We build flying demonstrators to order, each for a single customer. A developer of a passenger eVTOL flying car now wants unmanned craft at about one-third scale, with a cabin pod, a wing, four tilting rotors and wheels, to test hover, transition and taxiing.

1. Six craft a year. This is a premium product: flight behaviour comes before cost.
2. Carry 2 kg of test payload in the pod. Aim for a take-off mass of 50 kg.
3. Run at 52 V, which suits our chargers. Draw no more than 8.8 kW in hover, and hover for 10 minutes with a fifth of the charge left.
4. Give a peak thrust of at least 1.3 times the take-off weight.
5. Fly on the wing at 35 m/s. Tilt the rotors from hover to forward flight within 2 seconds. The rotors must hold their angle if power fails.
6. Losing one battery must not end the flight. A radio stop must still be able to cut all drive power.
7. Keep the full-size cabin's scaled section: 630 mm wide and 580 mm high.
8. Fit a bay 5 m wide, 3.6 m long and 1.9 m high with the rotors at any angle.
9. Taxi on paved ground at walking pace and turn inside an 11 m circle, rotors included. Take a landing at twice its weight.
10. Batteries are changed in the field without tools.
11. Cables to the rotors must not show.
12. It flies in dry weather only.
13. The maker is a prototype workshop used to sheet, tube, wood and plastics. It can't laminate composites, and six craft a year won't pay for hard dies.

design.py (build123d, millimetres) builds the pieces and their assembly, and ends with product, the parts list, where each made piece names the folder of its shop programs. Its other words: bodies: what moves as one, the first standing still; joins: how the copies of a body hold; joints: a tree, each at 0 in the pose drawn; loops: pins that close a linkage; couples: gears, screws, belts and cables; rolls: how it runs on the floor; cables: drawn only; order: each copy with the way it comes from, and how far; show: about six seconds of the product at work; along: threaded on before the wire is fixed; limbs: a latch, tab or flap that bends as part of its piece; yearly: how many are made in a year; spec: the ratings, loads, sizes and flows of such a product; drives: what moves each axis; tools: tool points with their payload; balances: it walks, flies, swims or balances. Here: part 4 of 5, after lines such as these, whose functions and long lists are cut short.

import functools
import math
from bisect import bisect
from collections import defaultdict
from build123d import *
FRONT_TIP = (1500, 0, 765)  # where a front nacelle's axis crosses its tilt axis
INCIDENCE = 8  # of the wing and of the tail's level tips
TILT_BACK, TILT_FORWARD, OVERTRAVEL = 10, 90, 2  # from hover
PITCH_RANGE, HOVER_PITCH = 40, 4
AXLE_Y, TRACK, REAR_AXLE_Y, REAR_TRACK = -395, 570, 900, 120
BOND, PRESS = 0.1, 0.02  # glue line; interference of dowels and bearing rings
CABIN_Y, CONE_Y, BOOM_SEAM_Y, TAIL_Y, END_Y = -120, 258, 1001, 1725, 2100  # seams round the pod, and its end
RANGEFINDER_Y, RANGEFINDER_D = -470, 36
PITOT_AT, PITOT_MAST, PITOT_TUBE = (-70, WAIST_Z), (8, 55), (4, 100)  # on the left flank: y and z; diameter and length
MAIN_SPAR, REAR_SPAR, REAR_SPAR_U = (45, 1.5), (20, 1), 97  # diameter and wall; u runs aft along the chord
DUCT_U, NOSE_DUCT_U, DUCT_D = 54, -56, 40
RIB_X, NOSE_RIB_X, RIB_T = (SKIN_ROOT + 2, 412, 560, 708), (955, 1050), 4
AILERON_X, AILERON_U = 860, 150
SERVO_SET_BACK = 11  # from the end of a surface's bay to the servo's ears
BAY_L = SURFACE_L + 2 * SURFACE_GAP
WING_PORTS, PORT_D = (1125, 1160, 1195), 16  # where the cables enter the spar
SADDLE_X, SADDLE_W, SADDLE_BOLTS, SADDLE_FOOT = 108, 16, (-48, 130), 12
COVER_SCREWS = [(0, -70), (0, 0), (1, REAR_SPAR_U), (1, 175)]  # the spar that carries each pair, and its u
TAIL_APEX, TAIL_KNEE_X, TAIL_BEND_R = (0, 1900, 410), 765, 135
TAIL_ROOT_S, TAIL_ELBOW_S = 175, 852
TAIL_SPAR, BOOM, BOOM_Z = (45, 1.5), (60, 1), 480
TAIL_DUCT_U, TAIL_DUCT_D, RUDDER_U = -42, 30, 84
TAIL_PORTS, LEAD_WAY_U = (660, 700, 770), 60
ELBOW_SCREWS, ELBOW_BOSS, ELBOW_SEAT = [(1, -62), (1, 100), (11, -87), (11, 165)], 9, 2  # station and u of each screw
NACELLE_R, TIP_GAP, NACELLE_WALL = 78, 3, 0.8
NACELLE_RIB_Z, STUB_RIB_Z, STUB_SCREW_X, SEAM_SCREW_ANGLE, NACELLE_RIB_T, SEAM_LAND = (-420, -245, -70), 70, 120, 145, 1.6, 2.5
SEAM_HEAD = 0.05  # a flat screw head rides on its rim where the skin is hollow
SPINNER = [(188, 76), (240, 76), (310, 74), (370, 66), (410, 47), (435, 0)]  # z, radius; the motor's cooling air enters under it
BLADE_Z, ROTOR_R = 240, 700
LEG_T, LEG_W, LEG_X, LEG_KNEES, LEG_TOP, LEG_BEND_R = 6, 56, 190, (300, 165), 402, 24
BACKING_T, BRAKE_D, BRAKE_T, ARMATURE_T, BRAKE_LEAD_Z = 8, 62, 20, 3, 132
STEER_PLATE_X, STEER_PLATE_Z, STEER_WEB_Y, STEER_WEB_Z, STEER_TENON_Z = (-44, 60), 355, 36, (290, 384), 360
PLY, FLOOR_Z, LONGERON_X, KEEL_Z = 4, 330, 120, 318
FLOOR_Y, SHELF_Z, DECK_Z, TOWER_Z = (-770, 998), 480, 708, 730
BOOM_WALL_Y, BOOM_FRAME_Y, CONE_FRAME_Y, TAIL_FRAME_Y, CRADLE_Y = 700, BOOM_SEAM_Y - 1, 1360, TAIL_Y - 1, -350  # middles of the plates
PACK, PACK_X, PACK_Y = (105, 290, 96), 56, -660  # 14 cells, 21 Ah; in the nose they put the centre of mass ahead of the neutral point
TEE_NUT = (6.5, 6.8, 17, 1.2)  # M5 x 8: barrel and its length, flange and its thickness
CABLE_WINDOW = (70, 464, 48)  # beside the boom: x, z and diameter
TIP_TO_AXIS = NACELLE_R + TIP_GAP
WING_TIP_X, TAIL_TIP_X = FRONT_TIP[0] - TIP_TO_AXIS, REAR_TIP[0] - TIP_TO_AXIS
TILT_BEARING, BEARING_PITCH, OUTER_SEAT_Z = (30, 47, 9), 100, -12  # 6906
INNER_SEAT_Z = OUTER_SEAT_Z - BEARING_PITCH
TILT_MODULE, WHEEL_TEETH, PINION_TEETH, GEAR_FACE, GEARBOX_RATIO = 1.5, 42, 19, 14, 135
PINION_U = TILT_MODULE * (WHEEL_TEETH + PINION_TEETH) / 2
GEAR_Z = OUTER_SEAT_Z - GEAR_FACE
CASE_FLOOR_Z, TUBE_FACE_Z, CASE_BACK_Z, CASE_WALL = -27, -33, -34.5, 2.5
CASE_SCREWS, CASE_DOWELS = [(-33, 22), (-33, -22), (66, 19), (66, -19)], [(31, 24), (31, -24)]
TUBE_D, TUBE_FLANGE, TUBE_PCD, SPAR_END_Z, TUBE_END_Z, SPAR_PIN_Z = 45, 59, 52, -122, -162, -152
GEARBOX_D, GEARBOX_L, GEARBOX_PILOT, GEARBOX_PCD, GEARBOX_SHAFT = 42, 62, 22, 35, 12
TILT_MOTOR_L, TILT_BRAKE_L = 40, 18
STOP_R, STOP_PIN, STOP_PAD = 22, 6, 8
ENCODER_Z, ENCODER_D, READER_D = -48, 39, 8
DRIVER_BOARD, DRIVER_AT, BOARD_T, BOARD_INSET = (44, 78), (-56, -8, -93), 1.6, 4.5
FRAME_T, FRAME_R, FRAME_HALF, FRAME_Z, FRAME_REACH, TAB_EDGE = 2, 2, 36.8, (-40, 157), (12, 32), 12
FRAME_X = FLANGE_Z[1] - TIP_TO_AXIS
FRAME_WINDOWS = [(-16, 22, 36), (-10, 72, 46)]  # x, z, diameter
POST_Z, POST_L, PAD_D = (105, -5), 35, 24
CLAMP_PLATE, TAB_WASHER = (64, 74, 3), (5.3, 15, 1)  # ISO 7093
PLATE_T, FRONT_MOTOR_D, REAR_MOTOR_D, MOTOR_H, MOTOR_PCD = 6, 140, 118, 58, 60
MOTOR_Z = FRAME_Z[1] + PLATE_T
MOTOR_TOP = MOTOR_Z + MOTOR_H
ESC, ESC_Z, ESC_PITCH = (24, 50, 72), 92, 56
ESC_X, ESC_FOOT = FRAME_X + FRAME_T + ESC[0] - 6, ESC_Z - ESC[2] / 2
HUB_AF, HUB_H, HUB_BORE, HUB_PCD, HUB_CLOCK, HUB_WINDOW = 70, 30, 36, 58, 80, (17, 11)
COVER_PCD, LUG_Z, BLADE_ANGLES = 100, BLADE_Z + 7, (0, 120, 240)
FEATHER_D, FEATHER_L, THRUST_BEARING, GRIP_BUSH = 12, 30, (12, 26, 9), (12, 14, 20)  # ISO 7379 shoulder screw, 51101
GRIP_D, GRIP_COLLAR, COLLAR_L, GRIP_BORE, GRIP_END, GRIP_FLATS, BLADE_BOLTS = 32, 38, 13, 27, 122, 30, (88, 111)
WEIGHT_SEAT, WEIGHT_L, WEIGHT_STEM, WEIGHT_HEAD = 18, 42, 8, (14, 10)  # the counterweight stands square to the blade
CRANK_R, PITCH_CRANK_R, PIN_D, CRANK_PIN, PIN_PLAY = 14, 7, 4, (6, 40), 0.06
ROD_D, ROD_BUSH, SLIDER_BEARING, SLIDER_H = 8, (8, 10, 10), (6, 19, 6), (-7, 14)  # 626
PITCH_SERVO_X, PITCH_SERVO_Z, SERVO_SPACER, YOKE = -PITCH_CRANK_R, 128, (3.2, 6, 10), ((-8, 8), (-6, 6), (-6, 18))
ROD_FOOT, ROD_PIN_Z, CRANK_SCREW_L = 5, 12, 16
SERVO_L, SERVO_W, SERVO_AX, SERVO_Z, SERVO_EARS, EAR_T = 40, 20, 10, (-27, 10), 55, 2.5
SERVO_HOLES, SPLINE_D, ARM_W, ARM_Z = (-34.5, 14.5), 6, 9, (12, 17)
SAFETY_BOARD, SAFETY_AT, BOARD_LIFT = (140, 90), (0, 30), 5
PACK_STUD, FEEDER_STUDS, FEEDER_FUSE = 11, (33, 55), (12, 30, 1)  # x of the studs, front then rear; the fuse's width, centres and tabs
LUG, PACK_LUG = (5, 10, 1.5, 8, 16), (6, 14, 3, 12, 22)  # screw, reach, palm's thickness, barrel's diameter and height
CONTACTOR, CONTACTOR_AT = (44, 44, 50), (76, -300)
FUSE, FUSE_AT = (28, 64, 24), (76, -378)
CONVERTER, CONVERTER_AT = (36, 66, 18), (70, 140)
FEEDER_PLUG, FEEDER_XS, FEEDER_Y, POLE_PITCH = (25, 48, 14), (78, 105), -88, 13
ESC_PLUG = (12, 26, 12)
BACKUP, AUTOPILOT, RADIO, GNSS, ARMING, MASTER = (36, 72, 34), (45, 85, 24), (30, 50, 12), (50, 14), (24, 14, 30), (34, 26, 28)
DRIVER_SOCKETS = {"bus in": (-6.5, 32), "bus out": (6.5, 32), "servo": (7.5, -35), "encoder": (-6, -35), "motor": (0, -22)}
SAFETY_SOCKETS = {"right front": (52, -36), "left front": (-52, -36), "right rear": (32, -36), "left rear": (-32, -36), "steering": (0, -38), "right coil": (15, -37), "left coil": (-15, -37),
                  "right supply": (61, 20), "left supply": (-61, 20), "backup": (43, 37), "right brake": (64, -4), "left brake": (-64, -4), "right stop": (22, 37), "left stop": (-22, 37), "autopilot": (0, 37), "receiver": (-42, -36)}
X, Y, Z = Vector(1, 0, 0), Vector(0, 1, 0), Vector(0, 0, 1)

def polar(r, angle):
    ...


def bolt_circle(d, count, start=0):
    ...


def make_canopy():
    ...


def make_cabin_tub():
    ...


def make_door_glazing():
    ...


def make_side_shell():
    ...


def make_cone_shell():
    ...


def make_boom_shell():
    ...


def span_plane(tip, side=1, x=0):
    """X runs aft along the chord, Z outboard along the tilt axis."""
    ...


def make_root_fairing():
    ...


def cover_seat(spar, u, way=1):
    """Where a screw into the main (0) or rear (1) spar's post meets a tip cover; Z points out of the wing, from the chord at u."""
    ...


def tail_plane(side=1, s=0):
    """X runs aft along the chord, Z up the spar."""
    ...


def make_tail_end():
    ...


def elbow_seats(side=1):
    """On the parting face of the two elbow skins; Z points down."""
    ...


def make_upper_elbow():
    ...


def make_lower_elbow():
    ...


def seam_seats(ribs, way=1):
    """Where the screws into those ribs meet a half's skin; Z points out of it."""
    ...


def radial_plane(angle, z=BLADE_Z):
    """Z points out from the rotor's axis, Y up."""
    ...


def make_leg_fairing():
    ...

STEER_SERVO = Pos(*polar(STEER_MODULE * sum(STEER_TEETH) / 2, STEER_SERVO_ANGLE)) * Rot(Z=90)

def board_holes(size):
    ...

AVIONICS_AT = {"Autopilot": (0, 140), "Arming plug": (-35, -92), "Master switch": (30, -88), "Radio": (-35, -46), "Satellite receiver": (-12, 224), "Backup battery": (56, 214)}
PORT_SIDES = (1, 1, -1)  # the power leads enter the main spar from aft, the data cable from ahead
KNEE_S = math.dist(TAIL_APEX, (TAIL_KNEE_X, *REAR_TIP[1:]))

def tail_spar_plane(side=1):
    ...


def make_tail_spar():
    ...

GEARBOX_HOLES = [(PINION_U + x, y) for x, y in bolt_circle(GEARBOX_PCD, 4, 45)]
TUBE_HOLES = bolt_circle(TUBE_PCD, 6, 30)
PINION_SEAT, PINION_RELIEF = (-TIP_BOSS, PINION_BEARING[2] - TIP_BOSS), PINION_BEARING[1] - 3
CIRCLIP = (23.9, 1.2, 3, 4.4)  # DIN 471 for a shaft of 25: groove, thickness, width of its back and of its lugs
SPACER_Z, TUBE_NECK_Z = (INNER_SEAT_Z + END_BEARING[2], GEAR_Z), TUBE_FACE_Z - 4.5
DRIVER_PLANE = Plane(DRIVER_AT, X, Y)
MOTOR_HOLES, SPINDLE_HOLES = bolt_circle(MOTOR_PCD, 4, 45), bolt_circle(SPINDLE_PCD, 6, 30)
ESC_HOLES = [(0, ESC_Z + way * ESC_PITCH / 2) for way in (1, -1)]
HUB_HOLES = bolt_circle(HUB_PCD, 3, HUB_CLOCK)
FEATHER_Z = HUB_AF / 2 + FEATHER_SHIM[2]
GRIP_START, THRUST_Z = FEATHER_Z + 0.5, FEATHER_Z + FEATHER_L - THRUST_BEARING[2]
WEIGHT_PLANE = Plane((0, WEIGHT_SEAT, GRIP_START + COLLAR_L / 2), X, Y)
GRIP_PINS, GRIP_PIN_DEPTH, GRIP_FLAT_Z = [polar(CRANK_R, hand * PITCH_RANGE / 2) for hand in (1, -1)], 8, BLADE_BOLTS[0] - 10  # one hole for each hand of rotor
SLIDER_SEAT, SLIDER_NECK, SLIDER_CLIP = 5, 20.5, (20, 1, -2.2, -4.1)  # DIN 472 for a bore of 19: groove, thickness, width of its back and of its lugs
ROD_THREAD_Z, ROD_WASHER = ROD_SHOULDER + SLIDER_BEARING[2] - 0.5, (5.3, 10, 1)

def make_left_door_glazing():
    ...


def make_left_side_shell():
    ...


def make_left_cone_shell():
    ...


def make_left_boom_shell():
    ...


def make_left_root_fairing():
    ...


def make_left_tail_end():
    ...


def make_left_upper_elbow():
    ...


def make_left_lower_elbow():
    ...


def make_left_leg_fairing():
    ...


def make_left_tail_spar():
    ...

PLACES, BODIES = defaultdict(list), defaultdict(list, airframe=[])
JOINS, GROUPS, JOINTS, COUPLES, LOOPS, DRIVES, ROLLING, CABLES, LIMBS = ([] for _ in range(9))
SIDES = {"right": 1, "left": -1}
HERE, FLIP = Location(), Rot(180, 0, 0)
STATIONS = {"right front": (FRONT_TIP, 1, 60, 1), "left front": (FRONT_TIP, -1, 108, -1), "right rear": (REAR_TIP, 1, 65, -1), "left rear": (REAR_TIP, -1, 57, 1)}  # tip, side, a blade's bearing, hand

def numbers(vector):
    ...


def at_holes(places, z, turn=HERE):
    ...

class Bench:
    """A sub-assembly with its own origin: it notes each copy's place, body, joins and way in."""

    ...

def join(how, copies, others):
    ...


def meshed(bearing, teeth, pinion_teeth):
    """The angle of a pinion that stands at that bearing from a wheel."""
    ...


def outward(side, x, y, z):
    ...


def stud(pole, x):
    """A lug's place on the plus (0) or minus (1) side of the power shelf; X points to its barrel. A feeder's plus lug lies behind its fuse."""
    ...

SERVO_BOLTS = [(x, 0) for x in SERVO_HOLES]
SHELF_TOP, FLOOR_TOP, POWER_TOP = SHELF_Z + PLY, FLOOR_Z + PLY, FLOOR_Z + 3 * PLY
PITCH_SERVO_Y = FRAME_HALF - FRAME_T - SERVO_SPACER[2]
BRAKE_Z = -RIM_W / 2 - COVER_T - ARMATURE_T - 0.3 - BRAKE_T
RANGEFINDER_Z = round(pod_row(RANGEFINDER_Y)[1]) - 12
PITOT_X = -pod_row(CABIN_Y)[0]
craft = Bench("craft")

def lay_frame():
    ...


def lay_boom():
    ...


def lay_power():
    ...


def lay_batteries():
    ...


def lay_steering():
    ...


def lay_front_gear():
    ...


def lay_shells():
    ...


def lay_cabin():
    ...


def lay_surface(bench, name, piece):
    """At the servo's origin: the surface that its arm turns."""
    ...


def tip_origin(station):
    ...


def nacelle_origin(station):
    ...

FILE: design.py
def lay_tilt_drive(station):
    side = STATIONS[station][1]
    drive = Bench(f"{station} tilt drive", tip_origin(station))
    tilt = drive.joint(f"{station} tilt", "airframe", (0, 0, OUTER_SEAT_Z), Z * side, range=[-TILT_BACK, TILT_FORWARD])
    slow = drive.joint(f"{station} tilt pinion", "airframe", (PINION_U, 0, CASE_BACK_Z), Z * side)
    fast = drive.joint(f"{station} tilt motor", "airframe", (PINION_U, 0, CASE_BACK_Z - GEARBOX_L), Z * side)
    down = Rot(Z=side * (INCIDENCE - 90))  # the spindle's X points down in hover
    clock = Rot(Z=side * meshed(90 - INCIDENCE, WHEEL_TEETH, PINION_TEETH))
    gear_place = Pos(Z=GEAR_Z) if side > 0 else Pos(Z=OUTER_SEAT_Z) * FLIP

    rib = drive.fit("Tip rib")
    outer = drive.bearing("Tilt bearing", Pos(Z=OUTER_SEAT_Z), Z * -20, rib, tilt)
    drive.bearing("Pinion bearing", Pos(PINION_U, 0, PINION_SEAT[0]), Z * -20, rib, slow)
    shaft = drive.aside("spindle", down, tilt)
    spindle = shaft.fit("Spindle", press=outer)
    shaft.fit("V-ring", HERE, Z * -130, press=spindle)
    shaft.fit("Spindle liner", HERE, Z * 160, glue=spindle)
    drive.take(shaft, Z * 130)
    wheel = drive.fit("Tilt wheel", down * gear_place, Z * -110, body=tilt, glue=spindle)  # the flats drive it; retaining compound fills their play

    gearing = drive.aside("gear case")
    case = gearing.fit("Gear case")
    pin = gearing.fit("Dowel 6x14", Pos(-STOP_R, 0, TUBE_FACE_Z), Z * 40, press=case)
    gearing.fit("Stop pad", Pos(-STOP_R, 0, GEAR_Z), Z * 30, press=pin)  # met only past the controller's range
    gearing.fit("Dowel 4x12", at_holes(CASE_DOWELS, -13), Z * 20, press=case)
    unit = gearing.moved(Pos(PINION_U, 0, CASE_BACK_Z))
    output, stator, rotor = unit.put("Gearbox output", down * clock, slow), unit.put("Tilt stator", Pos(Z=-GEARBOX_L)), unit.put("Tilt rotor", Pos(Z=-GEARBOX_L), fast)
    unit.step(unit.put("Gearbox case") + output + stator + rotor + unit.put("Tilt brake", Pos(Z=-GEARBOX_L - TILT_MOTOR_L)), Z * -40)
    gearing.fit("Sunk screw M4x16", at_holes(GEARBOX_HOLES, CASE_FLOOR_Z), Z * 50)
    pinion = gearing.fit("Tilt pinion", Pos(PINION_U, 0, GEAR_Z) * down * clock, Z * 30, body=slow, glue=output)  # the key drives it; retaining compound keeps it on
    drive.take(gearing, Z * -120)
    drive.fit("Sunk screw M4x12", at_holes(CASE_SCREWS, 0), Z * 50)

    spacer = drive.fit("Spindle spacer", HERE, Z * -140, body=tilt)
    drive.fit("Encoder ring", Pos(Z=ENCODER_Z - 3), Z * -120, body=tilt, glue=spacer)
    housing = drive.aside("bearing tube")
    tube = housing.fit("Bearing tube")
    join("press", housing.bearing("End bearing", Pos(Z=INNER_SEAT_Z), Z * 90, tube, tilt), spindle)
    housing.fit("Encoder head", outward(-1, ENCODER_D / 2 + 1, 0, ENCODER_Z), X * -20, glue=tube)
    drive.take(housing, Z * -130)
    drive.fit("Screw M3x10", at_holes(TUBE_HOLES, TUBE_NECK_Z, FLIP), Z * -150)  # with these out, the drive draws out of the tube, which stays on the spar
    drive.fit("Circlip 25", Pos(Z=INNER_SEAT_Z - CIRCLIP[1]), Z * -60, body=tilt, snap=spindle)
    drive.fit("Board bracket", HERE, Z * -110, glue=tube)
    board = drive.moved(DRIVER_PLANE.location)
    board.fit("Driver board", HERE, Z * 50)
    board.fit("Tapping screw 6.5", at_holes(board_holes(DRIVER_BOARD), BOARD_T), Z * 50)

    COUPLES.append({"follows": slow, "drive": tilt, "ratio": -WHEEL_TEETH / PINION_TEETH, "between": pinion + wheel})
    COUPLES.append({"follows": fast, "drive": slow, "ratio": GEARBOX_RATIO, "between": rotor + output, "unit": True})
    DRIVES.append({"joint": tilt, "by": stator + rotor, "rated": 25, "peak": 60, "speed": 60, "brake": True})
    return drive, tube


def pin_spar(tip, tube):
    """Sets the tilt drive's angle on its spar, and holds it there beside the glue."""
    tip.fit("Dowel 4x12", outward(-1, MAIN_SPAR[0] / 2 - 7, 0, SPAR_PIN_Z), X * -20, press=tube)


def aileron_servo_origin(side):
    return span_plane(FRONT_TIP, side, AILERON_X + BAY_L + SERVO_SET_BACK).location * Pos(X=AILERON_U) * FLIP

def lay_wing():
    wing = Bench("wing")
    middle = span_plane(FRONT_TIP).location
    spars = wing.fit("Main spar", middle)
    saddles = [wing.fit("Wing saddle", Pos(0, *FRONT_TIP[1:]) * Plane.YZ.offset(side * SADDLE_X - SADDLE_W / 2).location, X * side * 1250, glue=spars)[0] for side in (1, -1)]
    spars = spars + wing.fit("Rear spar", middle * Pos(X=REAR_SPAR_U), X * 2750, glue=saddles)
    for word, side in SIDES.items():
        half = wing.moved(span_plane(FRONT_TIP, side).location)
        ribs = [half.fit("Wing rib", Pos(Z=x), Z * (WING_TIP_X + 10 - x), glue=spars)[0] for x in (*RIB_X, AILERON_X - RIB_T)]
        half.fit("Hinge bush", Pos(AILERON_U, 0, AILERON_X - RIB_T), Z * 20, glue=ribs[-1:])
        ribs += [half.fit("Nose rib", Pos(Z=x), Z * (WING_TIP_X + 10 - x), glue=spars)[0] for x in NOSE_RIB_X]
        mount = Bench(f"{word} servo rib", aileron_servo_origin(side))
        ribs += mount.fit("Servo rib", Pos(Z=EAR_T + RIB_T) * FLIP * Pos(X=-AILERON_U), glue=spars)
        output = mount.servo(f"{word} aileron", f"{word} aileron", Z * -30)
        mount.bolt(SERVO_BOLTS, EAR_T + RIB_T, 0, glue=ribs[-1:])  # the heads are bonded, so the servo is changed from the tip's side
        aileron, arm = lay_surface(mount, f"{word} aileron", "Aileron")
        join("press", arm, output)
        mount.take(aileron, Z * 20)
        half.take(mount, Z * 580)
        for x, way in zip(WING_PORTS, PORT_SIDES):
            half.fit("Wing grommet", Pos(Z=x) * Rot(Z=90 - 90 * way), X * way * 15, Y * 40, snap=spars[:1])
        for name, spar in zip(("Main cover post", "Rear cover post"), spars):
            half.fit(name, HERE, Z * 70, glue=[spar])
        drive, tube = lay_tilt_drive(f"{word} front")
        half.take(drive, Z * 180)
        join("glue", tube, spars[:1])
        pin_spar(half.moved(Pos(Z=WING_TIP_X)), tube)
        lands = half.fit("Nose strip", HERE, X * -40, glue=ribs)
        for k, x in enumerate(RIB_X):
            lands = lands + half.fit("Edge wedge", Pos(Z=x + RIB_T + BOND), X * 30, glue=ribs[k:k + 2])
        skins = [half.fit(f"{word.title()} {level} skin", HERE, Y * way * side * 60, glue=ribs + lands)[0] for level, way in (("upper", 1), ("lower", -1))]
        wing.fit(f"{word.title()} root fairing", HERE, X * side * 1470, glue=skins)
        for level, way in (("upper", side), ("lower", -side)):
            half.fit(f"{word.title()} {level} tip cover", HERE, Y * way * 60)
            for screw in COVER_SCREWS:
                half.moved(cover_seat(*screw, way).location).fit("Tapping screw 9.5", HERE, Z * 20)
    join("glue", ["Right root fairing-1"], ["Left root fairing-1"])
    craft.take(wing, Z * 150)
    bolts = [(side * SADDLE_X, y) for side in (1, -1) for y in SADDLE_BOLTS]
    craft.fit("Screw M8x25", at_holes(bolts, DECK_Z + PLY + SADDLE_FOOT), Z * 130)


def lay_tail(word, side):
    tail = Bench(f"{word} tail")
    spar = tail.fit(f"{word.title()} tail spar", tail_spar_plane(side).location, glue=["Tail node-1"])
    slope = tail.moved(tail_plane(side).location)
    slope.fit("Tail grommet", [Pos(Z=s) * Rot(Z=180) for s in TAIL_PORTS], X * -15, snap=spar)
    outer = slope.aside("outer panel", Pos(Z=TAIL_ROOT_S + BAY_L))
    panel = outer.fit("Outer tail panel", glue=spar)
    mount = outer.moved(Pos(RUDDER_U, 0, SERVO_SET_BACK) * FLIP)
    output = mount.servo(f"{word} ruddervator", f"{word} ruddervator", Z * -320)  # through the panel's end, under the upper elbow
    mount.fit("Tapping screw 9.5", at_holes(SERVO_BOLTS, 0, FLIP), Z * -320)
    ruddervator, arm = lay_surface(mount, f"{word} ruddervator", "Ruddervator")
    join("press", arm, output)
    mount.take(ruddervator, Z * 20)
    slope.take(outer, Z * -850)
    slope.fit("Inner tail panel", Pos(Z=TAIL_ROOT_S), Z * -550, glue=spar + panel + [f"{word.title()} tail end-1"])
    drive, tube = lay_tilt_drive(f"{word} rear")
    tail.take(drive, X * side * 60)
    join("glue", tube, spar)
    pin_spar(tail.moved(drive.origin), tube)
    tail.fit(f"{word.title()} lower elbow", HERE, Vector(50 * side, -9, -62), glue=panel)
    tail.fit(f"{word.title()} upper elbow", HERE, Vector(-25 * side, 8, 80))
    for seat in elbow_seats(side):
        tail.moved(seat.location).fit("Tapping screw 9.5", Pos(Z=ELBOW_SEAT), Z * 50)
    craft.take(tail, tail_plane(side).z_dir * 180)


def lay_nacelle(station):
    tip, side, bearing, hand = STATIONS[station]
    tilt, (size, rated, peak) = f"{station} tilt", ("Front", 16, 22) if tip is FRONT_TIP else ("Rear", 6, 13)
    reach, lift = polar(CRANK_R, hand * (HOVER_PITCH - PITCH_RANGE / 2))
    fine, hover, coarse = (math.degrees(math.asin(polar(CRANK_R / PITCH_CRANK_R, angle - PITCH_RANGE / 2)[1])) for angle in (0, HOVER_PITCH, PITCH_RANGE))  # the servo's crank
    nacelle = Bench(f"{station} nacelle", nacelle_origin(station), tilt)
    rotor = nacelle.joint(f"{station} rotor", tilt, (0, 0, MOTOR_Z), Z * hand)
    pitch = nacelle.joint(f"{station} pitch", tilt, (PITCH_SERVO_X, PITCH_SERVO_Y - 6, PITCH_SERVO_Z), Y * -hand, range=[round(end - hover, 1) for end in (fine, coarse)])
    stroke = [round(polar(CRANK_R, way * PITCH_RANGE / 2)[1] - lift, 2) for way in (-1, 1)]
    pushed = nacelle.joint(f"{station} pitch rod", tilt, (0, 0, MOTOR_Z), kind="slide", range=stroke)
    sliding = nacelle.joint(f"{station} slider", rotor, (0, 0, BLADE_Z), kind="slide", range=stroke)
    LOOPS.append({"type": "slot", "between": [pushed, pitch], "at": numbers(nacelle.point(PITCH_SERVO_X + polar(PITCH_CRANK_R, hover)[0], 2, PITCH_SERVO_Z + lift)), "axis": nacelle.way(Y), "along": nacelle.way(X)})
    LOOPS.append({"between": [pushed, sliding], "at": numbers(nacelle.point(0, 0, BLADE_Z + lift + SLIDER_SEAT + SLIDER_BEARING[2] / 2)), "axis": nacelle.way(Z)})

    nacelle.fit("Nacelle frame")
    posts = {way: [Plane((0, way * FRAME_HALF, z), Z, Y * way).location for z in POST_Z] for way in (1, -1)}
    for way, places in posts.items():
        nacelle.fit("Post", places, Y * way * 20)
        nacelle.fit("Nut M4", [place * Pos(Z=-FRAME_T) * FLIP for place in places], Y * way * -10, X * 60)
    motor = nacelle.aside("motor", Pos(Z=MOTOR_Z))
    windings, bell = motor.put(f"{size} motor windings"), motor.put(f"{size} motor bell", Rot(Z=bearing + 90 * side - 90), rotor)
    plate = nacelle.fit("Motor plate", Pos(Z=FRAME_Z[1]), Z * 20)
    nacelle.fit("Rod bush", Pos(Z=FRAME_Z[1]), Z * 20, press=plate)
    nacelle.step(motor.put(f"{size} motor base") + windings + bell, Z * 20)
    nacelle.fit("Washer M5", at_holes(MOTOR_HOLES, FRAME_Z[1] - FRAME_T, FLIP), Z * -220)
    nacelle.fit("Screw M5x16", at_holes(MOTOR_HOLES, FRAME_Z[1] - FRAME_T - TAB_WASHER[2], FLIP), Z * -220)
    DRIVES.append({"joint": rotor, "by": windings + bell, "rated": rated, "peak": peak, "speed": 2800 * 6})  # the speed controller's limit, for the blades' pull
    servo = nacelle.moved(Plane((PITCH_SERVO_X, PITCH_SERVO_Y, PITCH_SERVO_Z), -X, -Y).location)
    servo.fit("Servo spacer", at_holes(SERVO_BOLTS, -SERVO_SPACER[2]), Y * 190)
    output = servo.servo(pitch, pitch, Z * 29, X * -100)
    servo.fit("Screw M3x20", at_holes(SERVO_BOLTS, EAR_T), Z * 23, Y * 190)
    servo.fit("Lock nut M3", at_holes(SERVO_BOLTS, -SERVO_SPACER[2] - FRAME_T, FLIP), Z * -30)
    controller = nacelle.fit("Speed controller", Pos(X=FRAME_X + FRAME_T), Z * -180)
    nacelle.fit("Screw M3x8", [outward(-1, -FRAME_X, y, z) for y, z in ESC_HOLES], X * -20)
    crank = servo.moved(Rot(Z=180 + hand * hover), pitch)
    crank.fit("Pitch crank", HERE, Z * 70, press=output)
    pusher = nacelle.aside("rod and yoke", Pos(Z=PITCH_SERVO_Z + lift), pushed)
    pinned = pusher.fit("Pitch yoke") + pusher.fit("Pitch rod", HERE, Z * 20)
    pusher.fit("Dowel 4x16", outward(1, YOKE[0][0], 0, ROD_PIN_Z), X * 25, press=pinned)
    nacelle.take(pusher, Z * -320)
    crank.fit("Crank screw", Pos(PITCH_CRANK_R, 0, ARM_Z[1]), Z * 70)  # through the frame's other window and the yoke's slot

    head = nacelle.moved(Rot(Z=bearing + 90 * side - 90), rotor)
    head.fit("Rotor hub", Pos(Z=MOTOR_TOP), Z * 20)
    head.fit("Screw M5x40", at_holes(HUB_HOLES, MOTOR_TOP + HUB_H), Z * 50)
    plunger = head.aside("slider", Pos(Z=BLADE_Z + lift), sliding)
    slider = plunger.fit("Pitch slider")
    plunger.bearing("Slider bearing", Pos(Z=SLIDER_SEAT), Z * 20, slider, pushed)
    plunger.fit("Circlip 19", Pos(Z=SLIDER_SEAT + SLIDER_BEARING[2]), Z * 20, snap=slider)
    head.take(plunger, Z * 40)
    rod_end = head.moved(Pos(Z=BLADE_Z + lift + SLIDER_SEAT + SLIDER_BEARING[2]), pushed)
    rod_end.fit("Rod washer", HERE, Z * 20)
    rod_end.fit("Lock nut M5", Pos(Z=ROD_WASHER[2]), Z * 20)
    head.fit("Head cover", HERE, Z * 80)
    head.fit("Screw M3x10", at_holes(bolt_circle(COVER_PCD, 3, 60), MOTOR_TOP + 3), Z * 50)
    for k, angle in enumerate(BLADE_ANGLES, 1):
        root = head.moved(radial_plane(angle).location)
        feathering = root.joint(f"{station} blade {k}", rotor, (0, 0, GRIP_START + GRIP_BUSH[2] / 2), Z * hand, range=[-HOVER_PITCH, PITCH_RANGE - HOVER_PITCH])
        LOOPS.append({"type": "slot", "between": [sliding, feathering], "at": numbers(root.point(reach, lift, 7)), "axis": root.way(Z), "along": root.way(X)})
        holder = root.aside(f"grip {k}", Rot(Z=hand * HOVER_PITCH), feathering)
        grip = holder.fit("Blade grip")
        holder.fit("Grip bush", Pos(Z=GRIP_START), Z * -30, press=grip)
        holder.fit("Dowel 6x40", Pos(*polar(CRANK_R, -hand * PITCH_RANGE / 2), GRIP_START + GRIP_PIN_DEPTH - CRANK_PIN[1]), Z * -20, press=grip)
        holder.fit("Counterweight", WEIGHT_PLANE.location, Y * 20)
        holder.fit("Screw M5x50", WEIGHT_PLANE.location * Pos(Z=WEIGHT_L), Y * 60)
        holder.step(holder.put("Thrust housing washer", Pos(Z=THRUST_Z)) + holder.put("Thrust shaft washer", Pos(Z=THRUST_Z + THRUST_BEARING[2] / 2), rotor), Z * 100)
        root.fit("Feathering shim", Pos(Z=HUB_AF / 2), Z * 60)
        root.take(holder, Z * 90)
        root.fit("Feathering screw", Pos(Z=FEATHER_Z), Z * 130)
        blade = head.moved(Rot(Z=angle) * Pos(Z=BLADE_Z) * Rot(X=hand * HOVER_PITCH), feathering)
        bonded = blade.aside(f"blade {k} with its ferrule")
        wood = bonded.fit("Blade" if hand > 0 else "Clockwise blade")
        bonded.fit("Blade ferrule", radial_plane(0, 0).location, X * -60, glue=wood)
        blade.take(bonded, X * 80)
        blade.fit("Screw M5x40", [Pos(r, 0, GRIP_FLATS / 2) for r in BLADE_BOLTS], Z * 50)
        blade.fit("Lock nut M5", [Pos(r, 0, -GRIP_FLATS / 2) * FLIP for r in BLADE_BOLTS], Z * -30)
    head.fit("Spinner", HERE, Z * 40)
    for angle in BLADE_ANGLES:
        head.moved(radial_plane(angle + 60, LUG_Z).location).fit("Tapping screw 9.5", Pos(Z=SPINNER[1][1]), Z * 20)

    mounted = craft.moved(nacelle.origin, tilt)
    mounted.take(nacelle, X * 20)
    mounted.fit("Clamp plate", Plane.YZ.offset(FRAME_X + FRAME_T).location, X * 6, Z * -90)
    mounted.fit("Screw M5x12", [outward(1, FRAME_X + FRAME_T + CLAMP_PLATE[2], y, z) for y, z in SPINDLE_HOLES], X * 110)
    mounted.fit("Nacelle plug", Pos(ESC_X, 0, ESC_FOOT - ESC_PLUG[2]), Z * -100, glue=controller)
    for way, name in ((1, "Nacelle half"), (-1, "Other nacelle half")):
        half = mounted.aside(f"{station} {name.lower()}")
        skin = half.fit(name)
        half.fit("Post pad", [post * Pos(Z=POST_L) for post in posts[way]], Y * way * -90, glue=skin)
        if way > 0:
            for rib, zs in (("Nacelle ribs", NACELLE_RIB_Z), ("Stub rib", [STUB_RIB_Z])):
                half.fit(rib, HERE, Y * -90)
                for seat in seam_seats(zs):
                    half.moved(seat.location).fit("Tapping screw 6.5", Pos(Z=SEAM_HEAD), Z * 20)
        mounted.take(half, Y * way * 170)
        mounted.fit("Button screw M4x12", [post * Pos(Z=NACELLE_R - FRAME_HALF) for post in posts[way]], Y * way * 20)
    for seat in seam_seats((*NACELLE_RIB_Z, STUB_RIB_Z), -1):
        mounted.moved(seat.location).fit("Tapping screw 6.5", Pos(Z=SEAM_HEAD), Z * 20)


lay_frame()
lay_steering()
lay_boom()
lay_shells()
lay_front_gear()
lay_power()
lay_wing()
for word, side in SIDES.items():
    lay_tail(word, side)
for station in STATIONS:
    lay_nacelle(station)
lay_batteries()
lay_cabin()


# ======== Cables
PACK_D, POWER_D, REAR_POWER_D, SUPPLY_D, TRUNK_D, LEAD_D = 11, 6.5, 5.2, 5.5, 4, 2.5  # 35 mm2, 10 mm2, 6 mm2, 2 x 2.5 mm2, 2 x 1 mm2 with CAN, and signal leads
RED, DARK, GREY = "#c0281e plastic", "black rubber", "grey plastic"
IN_SPAR = (-1.2, 5.6, -6.8)  # plus, minus and trunk lie side by side along the chord


def cable(d, finish, corners, bodies=("airframe",), radii={}):
    """Straight runs, rounded at the corners. With two bodies, the last corner rides on the second."""
    corners = [Vector(c) for c in corners]
    runs = [b - a for a, b in zip(corners, corners[1:])]
    ways = [run.normalized() for run in runs]
    legs = [0, *[radii.get(k, 3.4 * d) * math.tan(math.radians(a.get_angle(b) / 2)) for k, (a, b) in enumerate(zip(ways, ways[1:]), 1)], 0]
    through = []
    for k, way in enumerate(ways):
        ends = [(k, corners[k] + way * legs[k]), (k + 1, corners[k + 1] - way * legs[k + 1])]
        through += [[bodies[-1] if n >= len(ways) - 1 else bodies[0], numbers(at), numbers(way)] for n, at in ends]
    CABLES.append({"d": d, "finish": finish, "through": through})


def over(start, end, z):
    """Up from one place, across at that height, and down to the other."""
    start, end = tuple(start), tuple(end)
    return [start, (*start[:2], z), (*end[:2], z), end]


def socket(name, z=SHELF_TOP + BOARD_LIFT + BOARD_T):
    """On the safety board, or above it."""
    x, y = SAFETY_SOCKETS[name]
    return SAFETY_AT[0] + x, SAFETY_AT[1] + y, z


def lug(pole, x, z=None):
    """The mouth of a lug on the plus (0) or minus (1) side, or above it."""
    _, reach, _, _, high = PACK_LUG if abs(x) == PACK_STUD else LUG
    mouth = (stud(pole, x) * Pos(reach, 0, POWER_TOP + high)).position
    return mouth.X, mouth.Y, z or mouth.Z


def on_unit(name, x=0, y=0, z=6):
    return Vector(*AVIONICS_AT[name], SHELF_TOP) + Vector(x, y, z)


def wire_station(station):
    tip, side, *_ = STATIONS[station]
    front, tilt = tip is FRONT_TIP, f"{station} tilt"
    drive, nacelle = Bench(station, tip_origin(station)).point, Bench(station, nacelle_origin(station)).point
    spar = Bench(station, (span_plane(tip, side) if front else tail_plane(side)).location).point

    def plug(name, v=DRIVER_AT[1] + BOARD_T):
        x, y = DRIVER_SOCKETS[name]
        return drive(DRIVER_AT[0] + x, v, DRIVER_AT[2] - y)

    def to_nacelle(d, finish, start, u):
        """On through the spar and the spindle, where it twists, and up to the speed controller."""
        turn = drive(u, 0, TIP_TO_AXIS + ESC_X)
        cable(d, finish, start + ([] if front else [spar(0, 0, KNEE_S) + Y * u]) + [drive(u, 0, SPAR_END_Z), turn, turn + Z * (tip[2] + ESC_FOOT - ESC_PLUG[2] - turn.Z)],
              ("airframe", tilt), {} if front else {len(start): TAIL_BEND_R})

    def aft_run(u, s):
        """Beside the boom to the tail's root."""
        root = spar(u, 0, s)
        return [(root.X, (CONE_Y + BOOM_WALL_Y) / 2, root.Z), root]

    k = 0 if front else 1
    d, stud_x, plug_z = (POWER_D, REAR_POWER_D)[k], side * FEEDER_STUDS[k], SHELF_TOP + FEEDER_PLUG[2] / 2
    for pole, finish in enumerate((RED, DARK)):
        u, x, level, riser = IN_SPAR[pole], side * (FEEDER_XS[k] + (pole - 0.5) * POLE_PITCH), POWER_TOP + (54, 66)[pole], CABIN_Y - 16
        cable(d, finish, [lug(pole, stud_x), lug(pole, stud_x, level), (x, riser, level), (x, riser, plug_z), (x, FEEDER_Y - FEEDER_PLUG[1] / 2, plug_z)])
        start = [(x, FEEDER_Y + FEEDER_PLUG[1] / 2, plug_z)]
        if front:
            duct, wall, port = DUCT_U + (-7, 6)[pole], (MAIN_SPAR[0] - MAIN_SPAR[1]) / 2, WING_PORTS[pole]
            start += [(x, -40, plug_z), (x, -40, 560), spar(duct, 0, (40, 50)[pole])]
        else:
            duct, wall, port = TAIL_DUCT_U + (0, 8)[pole], (TAIL_SPAR[1] - TAIL_SPAR[0]) / 2, TAIL_PORTS[1 - pole]
            start += [(x, CONE_Y + (80, 20)[pole], plug_z), *aft_run(duct, (112, 98)[pole])]
        to_nacelle(d, finish, start + [spar(duct, 0, port - abs(duct - wall)), spar(u, 0, port + abs(wall - u))], u)

    if front:
        trunk = [socket(station), socket(station, 522), spar(NOSE_DUCT_U - 7, 0, 42), spar(NOSE_DUCT_U - 7, 0, NOSE_RIB_X[-1]), drive(NOSE_DUCT_U - 7, 12, -190)]
        back = [spar(NOSE_DUCT_U + 8, 12, WING_PORTS[2]), spar(IN_SPAR[2], -4, WING_PORTS[2])]
        servo = [drive(AILERON_U - 15, 0, -67), drive(AILERON_U - 15, 0, AILERON_X + BAY_L + SERVO_SET_BACK - SERVO_Z[0] - WING_TIP_X)]
    else:
        trunk = [socket(station), socket(station, 575), (side * 80, CONE_Y, 575), *aft_run(TAIL_DUCT_U - 8, 125), spar(TAIL_DUCT_U - 8, 0, KNEE_S - 60), drive(NOSE_DUCT_U - 7, 12, -150)]
        back = [drive(NOSE_DUCT_U + 8, 12, -150), spar(TAIL_DUCT_U, 0, KNEE_S - 60), spar(TAIL_DUCT_U, 0, TAIL_PORTS[2]), spar(IN_SPAR[2], 0, TAIL_PORTS[2])]
        servo = [drive(125, 0, -67), spar(LEAD_WAY_U + 20, -side * 10, KNEE_S - 50), *[spar(LEAD_WAY_U, 0, s) for s in (TAIL_ELBOW_S + 20, TAIL_ROOT_S + BAY_L + SERVO_SET_BACK - SERVO_Z[0])]]
    cable(TRUNK_D, GREY, trunk + [plug("bus in", 12), plug("bus in")])
    to_nacelle(TRUNK_D, GREY, [plug("bus out"), plug("bus out", 12)] + back, IN_SPAR[2])
    cable(LEAD_D, DARK, [plug("servo"), plug("servo", 22), *[drive(u, v, -67) for u, v in ((-15, 31), (PINION_U, 27), (REAR_SPAR_U, 19))]] + servo)
    cable(LEAD_D, DARK, [plug("encoder"), plug("encoder", 16), *[drive(u, 0, ENCODER_Z) for u in (-42, -ENCODER_D / 2 - 13)]])
    for size, z, r in ((TRUNK_D, CASE_BACK_Z - GEARBOX_L - 12, GEARBOX_D / 2 - 1), (LEAD_D, CASE_BACK_Z - GEARBOX_L - TILT_MOTOR_L - 6, 18.5)):
        u, v = polar(r, 135)
        cable(size, DARK, [plug("motor"), plug("motor", 20), drive(-20, 31, -76), drive(PINION_U - 31, 31, z + 16), drive(PINION_U + u, v, z)])

    esc_x = FRAME_X + FRAME_T + ESC[0] / 2
    for y in (-7, 0, 7):
        cable(d, DARK, [nacelle(esc_x, y, z) for z in (ESC_FOOT + ESC[2], MOTOR_Z)], (tilt,))
    x, z, _ = FRAME_WINDOWS[0]
    cable(LEAD_D, DARK, [nacelle(*at) for at in ((esc_x, 18, ESC_FOOT), (esc_x, 18, z), (x, 18, z), (x, 47, z), (PITCH_SERVO_X, 47, PITCH_SERVO_Z - SERVO_W / 2))], (tilt,))


def wire_power(word, side):
    def at(*points):
        return [(side * x, y, z) for x, y, z in points]

    pack_y, pack_top, low = PACK_Y + PACK[1] / 2 - 14, POWER_TOP + PACK[2], POWER_TOP + 12
    (fuse_x, fuse_y), (switch_x, switch_y), (dc_x, dc_y) = FUSE_AT, CONTACTOR_AT, CONVERTER_AT
    cable(PACK_D, RED, at(*over((fuse_x + 4, pack_y, pack_top), (fuse_x, fuse_y - FUSE[1] / 2 + 12, POWER_TOP + FUSE[2]), pack_top + 38)))
    cable(PACK_D, RED, at((fuse_x, fuse_y + FUSE[1] / 2, low), (switch_x, switch_y - CONTACTOR[1] / 2, low)))
    cable(PACK_D, RED, at(*over((switch_x, switch_y + 10, POWER_TOP + CONTACTOR[2]), lug(0, PACK_STUD), POWER_TOP + CONTACTOR[2] + 38)))
    cable(PACK_D, DARK, at(*over((24, pack_y, pack_top), lug(1, PACK_STUD), pack_top + 38)))
    supply, coil, brake, stop = (f"{word} {name}" for name in ("supply", "coil", "brake", "stop"))
    pole_in, pole_out = (on_unit("Master switch", side * 11, way * MASTER[1] / 2, 18) for way in (-1, 1))
    cable(SUPPLY_D, DARK, at((98, pack_y, pack_top), (98, pack_y, pole_in.Z)) + [pole_in - Y * 40, pole_in])
    cable(SUPPLY_D, DARK, [pole_out, pole_out + Y * 20, (pole_out.X, pole_out.Y + 20, 545), (pole_out.X, 40, 545)] + at((dc_x + 10, dc_y - 10, 545), (dc_x + 10, dc_y - 10, SHELF_TOP + CONVERTER[2])))
    cable(SUPPLY_D, DARK, over(*at((dc_x - 6, dc_y - 20, SHELF_TOP + CONVERTER[2])), socket(supply), 528))
    lane = (5, -12)[side < 0]  # between the arming plug and the master switch
    cable(LEAD_D, DARK, [socket(coil), socket(coil, 512), (lane, -40, 512), (lane, CABIN_Y - 30, 512)] + at((switch_x, switch_y - 12, 450), (switch_x, switch_y - 12, POWER_TOP + CONTACTOR[2])))
    cable(LEAD_D, DARK, [socket(brake), socket(brake, 520)] + at((106, 0, 520), (106, CABIN_Y - 4, 560), (150, CABIN_Y - 24, 560), (150, -340, 460), (160, AXLE_Y, 420), (165, AXLE_Y, 262),
                                                                  (207, AXLE_Y, 168), (207, AXLE_Y, BRAKE_LEAD_Z), (TRACK / 2 + BRAKE_Z, AXLE_Y, BRAKE_LEAD_Z)))
    cable(LEAD_D, RED, over(socket(stop), on_unit("Radio", side * 16, 0, RADIO[2]), 522))
    cable(LEAD_D, RED, [on_unit("Radio", side * 8, -RADIO[0] / 2, 9), on_unit("Arming plug", side * 8, ARMING[1] / 2, 9)])


def wire_avionics():
    def port(x, y):
        return on_unit("Autopilot", x, y, AUTOPILOT[2])

    cable(TRUNK_D, GREY, over(port(0, -30), socket("autopilot"), 526))
    cable(LEAD_D, GREY, over(port(-16, -30), on_unit("Radio", 7, 0, RADIO[2]), 532))
    cable(LEAD_D, RED, over(socket("receiver"), on_unit("Radio", -7, 0, RADIO[2]), 510))
    cable(LEAD_D, GREY, over(port(0, 32), on_unit("Satellite receiver", 0, -15, GNSS[1]), 520))
    pole = on_unit("Master switch", 0, MASTER[1] / 2, 22)
    top = on_unit("Backup battery", 12, 0, BACKUP[2])
    cable(TRUNK_D, DARK, [top, (top.X, top.Y, 562), (pole.X, pole.Y + 14, 562), pole + Y * 14, pole])
    cable(TRUNK_D, DARK, [pole - Z * 12, pole + Vector(0, 36, -12), (socket("backup")[0], -20, 520), socket("backup", 520), socket("backup")])
    inner = Vector(PITOT_X + 10, *PITOT_AT)
    cable(LEAD_D, GREY, [inner, inner + X * 30, (-LONGERON_X - 40, 0, 535), (-90, 30, 535), port(-16, -10) + Z * 27, port(-16, -10)])
    under, riser = FLOOR_Z - 40, -88
    cable(LEAD_D, GREY, [(0, RANGEFINDER_Y, RANGEFINDER_Z + 26), (0, RANGEFINDER_Y, under), (riser, 32, under), (riser, 32, 520), port(-16, 10) + Z * 12, port(-16, 10)])
    beside, level, (x, z, _) = STEER_PLATE_X[1] + 10, STEER_PLATE_Z - 18, CABLE_WINDOW
    cable(LEAD_D, DARK, [socket("steering"), socket("steering", 560), (0, 300, 560), (x - 16, 450, z + 10), (x - 16, 750, z + 10), (beside, REAR_AXLE_Y - 30, STEER_WEB_Z[1] + 16),
                         (beside, REAR_AXLE_Y, STEER_WEB_Z[1]), (beside, REAR_AXLE_Y, level), (STEER_SERVO.position.X + SERVO_W / 2, REAR_AXLE_Y, level)])


for station in STATIONS:
    wire_station(station)
for word, side in SIDES.items():
    wire_power(word, side)
wire_avionics()


# ======== Pieces
SILVER, SLATE, WHITE, BLACK, TINT, BRIGHT = "#b4b5ba paint", "#45454c paint", "white paint", "black paint", "#2b2d33 plastic", "aluminium"
AL_5052, AL_6061, AL_7075, STEEL = "aluminium 5052-H32", "aluminium 6061-T6", "aluminium 7075-T6", "alloy steel 42CrMo4"
GEARMOTOR = "brushless servo motor 24 V 80 W with Hall sensors, spring-applied brake and planetary gearbox 135:1, 15 N m (30 peak)"
FRONT_MOTOR = "open outrunner brushless motor 52 V 5400 W (7400 W peak) at 3200 rpm, hollow shaft in its own bearings"
REAR_MOTOR = "open outrunner brushless motor 52 V 2000 W (4500 W peak) at 3200 rpm, hollow shaft in its own bearings"
SERVO = "digital servo 24 V 12 W, 2 N m (4 peak)"
COARSE_PITCH = {3: 0.5, 4: 0.7, 5: 0.8, 6: 1, 8: 1.25, 10: 1.5}


def thread(d, start, run, male=False):
    return {"male": male, "d": d, "pitch": COARSE_PITCH[d], "from": numbers(start), "to": numbers(Vector(start) + run)}


def made(folder, material, finish, **more):
    return {"folder": folder, "material": material, "finish": finish, **more}


def bought(name, finish=None, grams=None, **more):
    return {"bought": name, **({"finish": finish, "grams": grams} if finish else {}), **more}


BELL_THREADS = [thread(d, (x, y, MOTOR_H), Z * -deep) for d, deep, places in ((5, 12, HUB_HOLES), (3, 8, bolt_circle(COVER_PCD, 3, 60))) for x, y in places]
PIECES = {
    "Canopy": made("canopy", "ABS", "black plastic"),
    "Cabin tub": made("cabin_tub", "ABS", SILVER),
    "Right door glazing": made("door_glazing", "PC", TINT),
    "Left door glazing": made("left_door_glazing", "PC", TINT),
    "Right side shell": made("side_shell", "ABS", SILVER),
    "Left side shell": made("left_side_shell", "ABS", SILVER),
    "Right cone shell": made("cone_shell", "ABS", SILVER),
    "Left cone shell": made("left_cone_shell", "ABS", SILVER),
    "Right boom shell": made("boom_shell", "ABS", SILVER),
    "Left boom shell": made("left_boom_shell", "ABS", SILVER),
    "Right root fairing": made("root_fairing", "PA12", SILVER),
    "Left root fairing": made("left_root_fairing", "PA12", SILVER),
    "Right tail end": made("tail_end", "PA12", SILVER),
    "Left tail end": made("left_tail_end", "PA12", SILVER),
    "Right upper elbow": made("upper_elbow", "PA12", SILVER),
    "Left upper elbow": made("left_upper_elbow", "PA12", SILVER),
    "Right lower elbow": made("lower_elbow", "PA12", SILVER),
    "Left lower elbow": made("left_lower_elbow", "PA12", SILVER),
    "Right leg fairing": made("leg_fairing", "PA12", SILVER),
    "Left leg fairing": made("left_leg_fairing", "PA12", SILVER),
    "Right tail spar": made("tail_spar", AL_6061, BRIGHT),
    "Left tail spar": made("left_tail_spar", AL_6061, BRIGHT),
    "Right upper skin": made("wing_skin", AL_6061, SILVER),
    "Left lower skin": made("wing_skin", AL_6061, SLATE),
    "Left upper skin": made("other_wing_skin", AL_6061, SILVER),
    "Right lower skin": made("other_wing_skin", AL_6061, SLATE),
    "Right upper tip cover": made("tip_cover", AL_6061, SILVER),
    "Left lower tip cover": made("tip_cover", AL_6061, SLATE),
    "Left upper tip cover": made("other_tip_cover", AL_6061, SILVER),
    "Right lower tip cover": made("other_tip_cover", AL_6061, SLATE),
    "Aileron": made("aileron", "PA12", SLATE),
    "Ruddervator": made("ruddervator", "PA12", SILVER),
    "Inner tail panel": made("inner_tail_panel", "PA12", SILVER),
    "Outer tail panel": made("outer_tail_panel", "PA12", SILVER),
    "Rear fairing": made("rear_fairing", "PA12", SILVER),
    "Hatch": made("hatch", "PA12", SILVER),
    "Nacelle half": made("nacelle_half", "ABS", WHITE),
    "Other nacelle half": made("other_nacelle_half", "ABS", WHITE),
    "Spinner": made("spinner", "PA12", BLACK),
    "Head cover": made("head_cover", "PA12", BLACK),
    "Blade": made("blade", "beech", BLACK),
    "Clockwise blade": made("clockwise_blade", "beech", BLACK),
    "Sill": made("sill", "plywood", BLACK),
    "Canopy sill": made("canopy_sill", "plywood", BLACK),
    "Longeron": made("longeron", "plywood", "plywood"),
    "Floor": made("floor", "plywood", "plywood"),
    "Power shelf": made("power_shelf", "plywood", "plywood"),
    "Wing deck": made("wing_deck", "plywood", "plywood"),
    "Boom wall": made("boom_wall", "plywood", "plywood"),
    "Cabin frame": made("cabin_frame", "plywood", "plywood"),
    "Wing frame": made("wing_frame", "plywood", "plywood"),
    "Boom frame": made("boom_frame", "plywood", "plywood"),
    "Cone frame": made("cone_frame", "plywood", "plywood"),
    "Tail frame": made("tail_frame", "plywood", "plywood"),
    "Gear cradle": made("gear_cradle", "plywood", "plywood"),
    "Avionics tray": made("avionics_tray", "plywood", "plywood"),
    "Battery rail": made("battery_rail", "plywood", "plywood"),
    "Battery tray": made("battery_tray", "plywood", "plywood"),
    "Tray stop": made("tray_stop", "plywood", "plywood"),
    "Steering web": made("steering_web", "plywood", "plywood"),
    "Steering deck": made("steering_deck", "plywood", "plywood"),
    "Front spine": made("front_spine", "plywood", "plywood"),
    "Rear spine": made("rear_spine", "plywood", "plywood"),
    "Front keel": made("front_keel", "plywood", "plywood"),
    "Rear keel": made("rear_keel", "plywood", "plywood"),
    "Stiffener": made("stiffener", "plywood", "plywood"),
    "Wing rib": made("wing_rib", "plywood", "plywood"),
    "Nose rib": made("nose_rib", "plywood", "plywood"),
    "Servo rib": made("servo_rib", "plywood", "plywood"),
    "Bus base": made("bus_base", "PA12", "grey plastic"),
    "Board bracket": made("board_bracket", "PA12", "grey plastic"),
    "Spindle liner": made("spindle_liner", "PA12", "grey plastic"),
    "Rim filler": made("rim_filler", "PA12", "black plastic"),
    "Canopy catch": made("canopy_catch", "PA12", "black plastic"),
    "Edge wedge": made("edge_wedge", "PA12", "grey plastic"),
    "Post pad": made("post_pad", "PA12", "grey plastic"),
    "Stub rib": made("stub_rib", "PA12", "grey plastic"),
    "Nacelle ribs": made("nacelle_ribs", "PA12", "grey plastic"),
    "Bus cover": made("bus_cover", "PA12", "grey plastic"),
    "Main cover post": made("main_cover_post", "PA12", "grey plastic"),
    "Rear cover post": made("rear_cover_post", "PA12", "grey plastic"),
    "Bus bar": made("bus_bar", "copper", "copper"),
    "Driver board": made("driver_board", "FR4", "green plastic"),
    "Safety board": made("safety_board", "FR4", "green plastic"),
    "Crossbar": made("crossbar", AL_6061, BLACK, threads=[thread(10, (0, 0, way * LEG_X), Z * -22 * way) for way in (1, -1)]),
    "Boom": made("boom", AL_6061, BRIGHT),
    "Nose strip": made("nose_strip", AL_6061, BRIGHT),
    "Rear spar": made("rear_spar", AL_6061, BRIGHT),
    "Front leg": made("front_leg", AL_6061, BRIGHT),
    "Backing plate": made("backing_plate", AL_6061, BRIGHT),
    "Nut plate": made("nut_plate", AL_6061, BRIGHT),
    "Motor plate": made("motor_plate", AL_6061, BRIGHT),
    "Clamp plate": made("clamp_plate", AL_6061, BRIGHT),
    "Steering plate": made("steering_plate", AL_6061, BRIGHT),
    "Rim cover": made("rim_cover", AL_6061, BRIGHT),
    "Rim": made("rim", AL_6061, BRIGHT),
    "Wheel spacer": made("wheel_spacer", AL_6061, BRIGHT),
    "Spindle spacer": made("spindle_spacer", AL_6061, BRIGHT),
    "Steering housing": made("steering_housing", AL_6061, BRIGHT),
    "Main spar": made("main_spar", AL_7075, BRIGHT),
    "Wing saddle": made("wing_saddle", AL_7075, BRIGHT),
    "Tail node": made("tail_node", AL_7075, BRIGHT),
    "Tip rib": made("tip_rib", AL_7075, BRIGHT),
    "Gear case": made("gear_case", AL_7075, BRIGHT),
    "Spindle": made("spindle", AL_7075, BRIGHT),
    "Bearing tube": made("bearing_tube", AL_7075, BRIGHT),
    "Tilt wheel": made("tilt_wheel", AL_7075, BRIGHT),
    "Rotor hub": made("rotor_hub", AL_7075, BRIGHT),
    "Blade grip": made("blade_grip", AL_7075, "black anodised aluminium"),
    "Blade ferrule": made("blade_ferrule", AL_6061, "black anodised aluminium"),
    "Counterweight": made("counterweight", AL_6061, BRIGHT),
    "Pitch slider": made("pitch_slider", AL_7075, BRIGHT),
    "Pitch yoke": made("pitch_yoke", AL_7075, BRIGHT),
    "Rear leg": made("rear_leg", AL_7075, BRIGHT),
    "Steering gear": made("steering_gear", AL_7075, BRIGHT),
    "Nacelle frame": made("nacelle_frame", AL_5052, BRIGHT),
    "Tilt pinion": made("tilt_pinion", STEEL, "steel"),
    "Pitch rod": made("pitch_rod", AL_7075, BRIGHT, threads=[thread(5, (0, 0, ROD_THREAD_Z), Z * 10, True)]),
    "Stub axle": made("stub_axle", AL_7075, BRIGHT, threads=[thread(10, (0, 0, LEG_X - 17), Z * (17 + LEG_T), True)]),
    "Rear axle": made("rear_axle", AL_7075, BRIGHT),
    "Screw M3x8": bought("ISO4762 M3x8"),
    "Screw M3x10": bought("ISO4762 M3x10"),
    "Screw M3x12": bought("ISO4762 M3x12"),
    "Screw M3x16": bought("ISO4762 M3x16"),
    "Screw M3x20": bought("ISO4762 M3x20"),
    "Screw M4x10": bought("ISO4762 M4x10"),
    "Screw M5x8": bought("ISO4762 M5x8"),
    "Screw M5x12": bought("ISO4762 M5x12"),
    "Screw M5x16": bought("ISO4762 M5x16"),
    "Screw M5x40": bought("ISO4762 M5x40"),
    "Screw M5x50": bought("ISO4762 M5x50"),
    "Screw M6x10": bought("ISO4762 M6x10"),
    "Screw M6x16": bought("ISO4762 M6x16"),
    "Screw M8x25": bought("ISO4762 M8x25"),
    "Button screw M4x8": bought("ISO7380 M4x8"),
    "Button screw M4x12": bought("ISO7380 M4x12"),
    "Sunk screw M4x12": bought("ISO10642 M4x12"),
    "Sunk screw M4x16": bought("ISO10642 M4x16"),
    "Tapping screw 6.5": bought("TAPPING 2.9x6.5"),
    "Tapping screw 9.5": bought("TAPPING 2.9x9.5"),
    "Nut M4": bought("ISO4032 M4"),
    "Nut M5": bought("ISO4032 M5"),
    "Lock nut M3": bought("ISO10511 M3"),
    "Lock nut M5": bought("ISO7040 M5"),
    "Lock nut M8": bought("ISO7040 M8"),
    "Wheel bearing inner ring": bought("BEARING 6001"),
    "Wheel bearing outer ring": bought("BEARING 6001"),
    "Steering bearing inner ring": bought("BEARING 6805"),
    "Steering bearing outer ring": bought("BEARING 6805"),
    "Slider bearing inner ring": bought("BEARING 626"),
    "Slider bearing outer ring": bought("BEARING 626"),
    "Pinion bearing inner ring": bought("BEARING 6804"),
    "Pinion bearing outer ring": bought("BEARING 6804"),
    "End bearing inner ring": bought("BEARING 6805"),
    "End bearing outer ring": bought("BEARING 6805"),
    "Tilt bearing inner ring": bought("sealed ball bearing 6906-2RS 30 x 47 x 9", "steel", 16),
    "Tilt bearing outer ring": bought("sealed ball bearing 6906-2RS 30 x 47 x 9", "steel", 30),
    "Dowel 4x12": bought("hardened dowel pin 4 m6 x 12, steel, ISO 8734", "steel", 1.2),
    "Dowel 4x16": bought("hardened dowel pin 4 m6 x 16, steel, ISO 8734", "steel", 1.6),
    "Dowel 4x30": bought("hardened dowel pin 4 m6 x 30, steel, ISO 8734", "steel", 3.0),
    "Dowel 5x24": bought("hardened dowel pin 5 m6 x 24, steel, ISO 8734", "steel", 3.7),
    "Dowel 6x12": bought("hardened dowel pin 6 m6 x 12, steel, ISO 8734", "steel", 2.7),
    "Dowel 6x14": bought("hardened dowel pin 6 m6 x 14, steel, ISO 8734", "steel", 3.1),
    "Dowel 6x40": bought("hardened dowel pin 6 m6 x 40, steel, ISO 8734", "steel", 8.8),
    "Washer M5": bought("large or penny washer ISO7093 M5, 15 x 1, zinc steel", "zinc steel", 1.2),
    "Rod washer": bought("ISO7089 M5"),

    "Feathering shim": bought("hardened shim ring DIN 988 10 x 16 x 0.5", "steel", 0.5),
    "Servo spacer": bought("aluminium round spacer M3 x 10, plain, outside 6", "aluminium", 0.5),
    "Wing grommet": bought("rubber grommet for a 16 mm hole, 16 x 12, 1.5 mm panel (wing)", "black rubber", 0.6, material="rubber"),
    "Tail grommet": bought("rubber grommet for a 16 mm hole, 16 x 12, 1.5 mm panel (tail)", "black rubber", 0.6, material="rubber"),
    "Thrust housing washer": bought("thrust ball bearing 51101", "steel", 12),
    "Thrust shaft washer": bought("thrust ball bearing 51101", "steel", 10),
    "Feathering screw": bought("shoulder screw 12 x 30 M10 ISO 7379", "blackened steel", 50, threads=[thread(10, (0, 0, 0), Z * -16, True)]),
    "Crank screw": bought("shoulder screw 4 x 16, thread M3 x 4", "blackened steel", 2.6, threads=[thread(3, (0, 0, 0), Z * -4, True)]),
    "Grip bush": bought("wrapped bush 12x14x20, PTFE lined", "bronze", 6),
    "Rod bush": bought("wrapped bush 8x10x10, PTFE lined", "bronze", 2),
    "Hinge bush": bought("wrapped bush 4x5.5x4, PTFE lined", "bronze", 0.4),
    "Washer M8": bought("heavy washer DIN 7349 8.4 x 21 x 4", "zinc steel", 9),
    "Steering pinion": bought("aluminium servo pinion, module 1.25, 20 teeth, 25T spline", "aluminium", 10),
    "Circlip 25": bought("circlip DIN 471 25x1.2", "blackened steel", 1.9),
    "Circlip 19": bought("circlip DIN 472 19x1", "blackened steel", 0.8),
    "V-ring": bought("V-ring shaft seal VA-35", "black rubber", 3, material="rubber NBR"),
    "Stop pad": bought("polyurethane tube 8 x 5.7, 6 long", "black rubber", 0.2, material="TPU"),
    "Tee nut M5": bought("drive-in nut M5, flange 17", "zinc steel", 3, threads=[thread(5, (0, 0, -TEE_NUT[3]), Z * (TEE_NUT[1] + TEE_NUT[3]))]),
    "Thumb screw": bought("knurled thumb screw DIN 464 M5x16", "steel", 17, threads=[thread(5, (0, 0, 0), Z * -16, True)]),
    "Post": bought("aluminium hex standoff M4 x 35 male-female", "aluminium", 4.5, threads=[thread(4, (0, 0, 0), Z * -6, True), thread(4, (0, 0, POST_L), Z * -10)]),
    "Board spacer": bought("nylon spacer 3.2 x 7 x 5", "white plastic", 0.2),
    "Gearbox case": bought(GEARMOTOR, "steel", 250, threads=[thread(4, (x, y, 0), Z * -10) for x, y in bolt_circle(GEARBOX_PCD, 4, 45)]),
    "Gearbox output": bought(GEARMOTOR, "steel", 170),
    "Tilt stator": bought(GEARMOTOR, "black paint", 130),
    "Tilt rotor": bought(GEARMOTOR, "steel", 70),
    "Tilt brake": bought(GEARMOTOR, "blackened steel", 60),
    "Encoder ring": bought("magnetic pole ring 28.7 x 39 for an absolute encoder", "dark grey plastic", 12),
    "Encoder head": bought("absolute magnetic encoder read head 14 bit 5 V 0.1 W", "black plastic", 2),
    "Front motor base": bought(FRONT_MOTOR, "black paint", 200, threads=[thread(5, (x, y, 0), Z * 10) for x, y in MOTOR_HOLES]),
    "Front motor windings": bought(FRONT_MOTOR, "copper", 1050),
    "Front motor bell": bought(FRONT_MOTOR, "black paint", 590, threads=BELL_THREADS),
    "Rear motor base": bought(REAR_MOTOR, "black paint", 170, threads=[thread(5, (x, y, 0), Z * 10) for x, y in MOTOR_HOLES]),
    "Rear motor windings": bought(REAR_MOTOR, "copper", 440),
    "Rear motor bell": bought(REAR_MOTOR, "black paint", 340, threads=BELL_THREADS),
    "Speed controller": bought("brushless speed controller for 14 cells, 60 V 120 A (200 A peak) with terminated CAN bus, servo output and input socket", "black paint", 190, threads=[thread(3, (0, y, z), X * 8) for y, z in ESC_HOLES]),
    "Servo case": bought(SERVO, "black plastic", 72),
    "Servo output": bought(SERVO, "steel", 4),
    "Servo arm": bought("aluminium servo horn 25T, 14 mm", "aluminium", 2),
    "Pitch crank": bought("steel servo horn 25T, 7 mm, tapped M3", "steel", 3.5, threads=[thread(3, (PITCH_CRANK_R, 0, ARM_Z[1]), Z * (ARM_Z[0] - ARM_Z[1]))]),
    "Tyre": bought("pneumatic tyre 2.50-4 with inner tube 220 x 65", "black rubber", 650, material="rubber"),
    "Brake magnet": bought("electromagnetic brake coil body 24 V 10 W 5 N m", "blackened steel", 210),
    "Brake armature": bought("armature disc 62 on its diaphragm, for a wheel brake", "steel", 50),
    "Battery pack": bought("lithium battery pack 14S 52 V 21 Ah 300 A with protection, thermistor, keyed power sockets and fused auxiliary outlet", "#23407a plastic", 4500),
    "Battery strap": bought("hook-and-loop strap 25 x 900", "black fabric", 20, material="fabric"),
    "Contactor": bought("DC contactor 300 A with precharge, coil 24 V 3 W", "black plastic", 210),
    "Fuse holder": bought("bolt-down fuse 250 A 70 V in its holder", "black plastic", 55),
    "Feeder fuse": bought("bolt-down fuse 100 A 70 V, M5 at 30 mm centres", "black plastic", 4),
    "Rear feeder fuse": bought("bolt-down fuse 70 A 70 V, M5 at 30 mm centres", "black plastic", 4),
    "Converter": bought("isolated DC-DC converter 52 V to 24 V 800 W with OR-ing diode", "aluminium", 100),
    "Cable lug": bought("right-angle cable lug 10 mm2 M5, sleeved", "copper", 5),
    "Rear cable lug": bought("right-angle cable lug 6 mm2 M5, sleeved", "copper", 4),
    "Pack lug": bought("right-angle cable lug 35 mm2 M6, sleeved", "copper", 16),
    "Feeder connector": bought("keyed two-pole power plug in its socket, 8 mm contacts, 60 V 110 A (250 A peak)", "black plastic", 35),
    "Nacelle plug": bought("keyed power plug with four signal pins, 60 V 100 A (200 A peak)", "black plastic", 15),
    "Autopilot": bought("flight controller 24 V 5 W with two inertial units, barometer, compass and two CAN ports", "dark grey plastic", 90),
    "Arming plug": bought("arming switch: two-pole loop plug in its socket 24 V 10 A", "#c0281e plastic", 15),
    "Master switch": bought("three-pole toggle switch 60 V 25 A with locking lever", "black plastic", 45),
    "Radio": bought("radio receiver 5 V 2 W with two independent latching stop relays", "black plastic", 25),
    "Regulator": bought("DC-DC regulator 24 V to 5 V 5 W for a circuit board", "black plastic", 2),
    "Satellite receiver": bought("satellite navigation receiver 5 V 0.5 W", "black plastic", 35),
    "Backup battery": bought("lithium battery 6S 22 V 1.1 Ah with protection, thermistor and OR-ing diode", "#23407a plastic", 180),
    "Rangefinder": bought("laser rangefinder 5 V 0.6 W", "black plastic", 25),
    "Airspeed probe": bought("pitot-static probe with airspeed sensor 5 V 0.1 W", "aluminium", 20),
}


def placed(name, piece):
    return [place * piece for place in PLACES[name]]


if __name__ == "__main__":
    assembly = Compound(children=[
        *placed("Canopy", make_canopy()),  # Canopy
        *placed("Cabin tub", make_cabin_tub()),  # Cabin tub
        *placed("Right door glazing", make_door_glazing()),  # Right door glazing
        *placed("Left door glazing", make_left_door_glazing()),  # Left door glazing
        *placed("Right side shell", make_side_shell()),  # Right side shell
        *placed("Left side shell", make_left_side_shell()),  # Left side shell
        *placed("Right cone shell", make_cone_shell()),  # Right cone shell
        *placed("Left cone shell", make_left_cone_shell()),  # Left cone shell
        *placed("Right boom shell", make_boom_shell()),  # Right boom shell
        *placed("Left boom shell", make_left_boom_shell()),  # Left boom shell
        *placed("Right root fairing", make_root_fairing()),  # Right root fairing
        *placed("Left root fairing", make_left_root_fairing()),  # Left root fairing
        *placed("Right tail end", make_tail_end()),  # Right tail end
        *placed("Left tail end", make_left_tail_end()),  # Left tail end
        *placed("Right upper elbow", make_upper_elbow()),  # Right upper elbow
        *placed("Left upper elbow", make_left_upper_elbow()),  # Left upper elbow
        *placed("Right lower elbow", make_lower_elbow()),  # Right lower elbow
        *placed("Left lower elbow", make_left_lower_elbow()),  # Left lower elbow
        *placed("Right leg fairing", make_leg_fairing()),  # Right leg fairing
        *placed("Left leg fairing", make_left_leg_fairing()),  # Left leg fairing
        *placed("Right tail spar", make_tail_spar()),  # Right tail spar
        *placed("Left tail spar", make_left_tail_spar()),  # Left tail spar
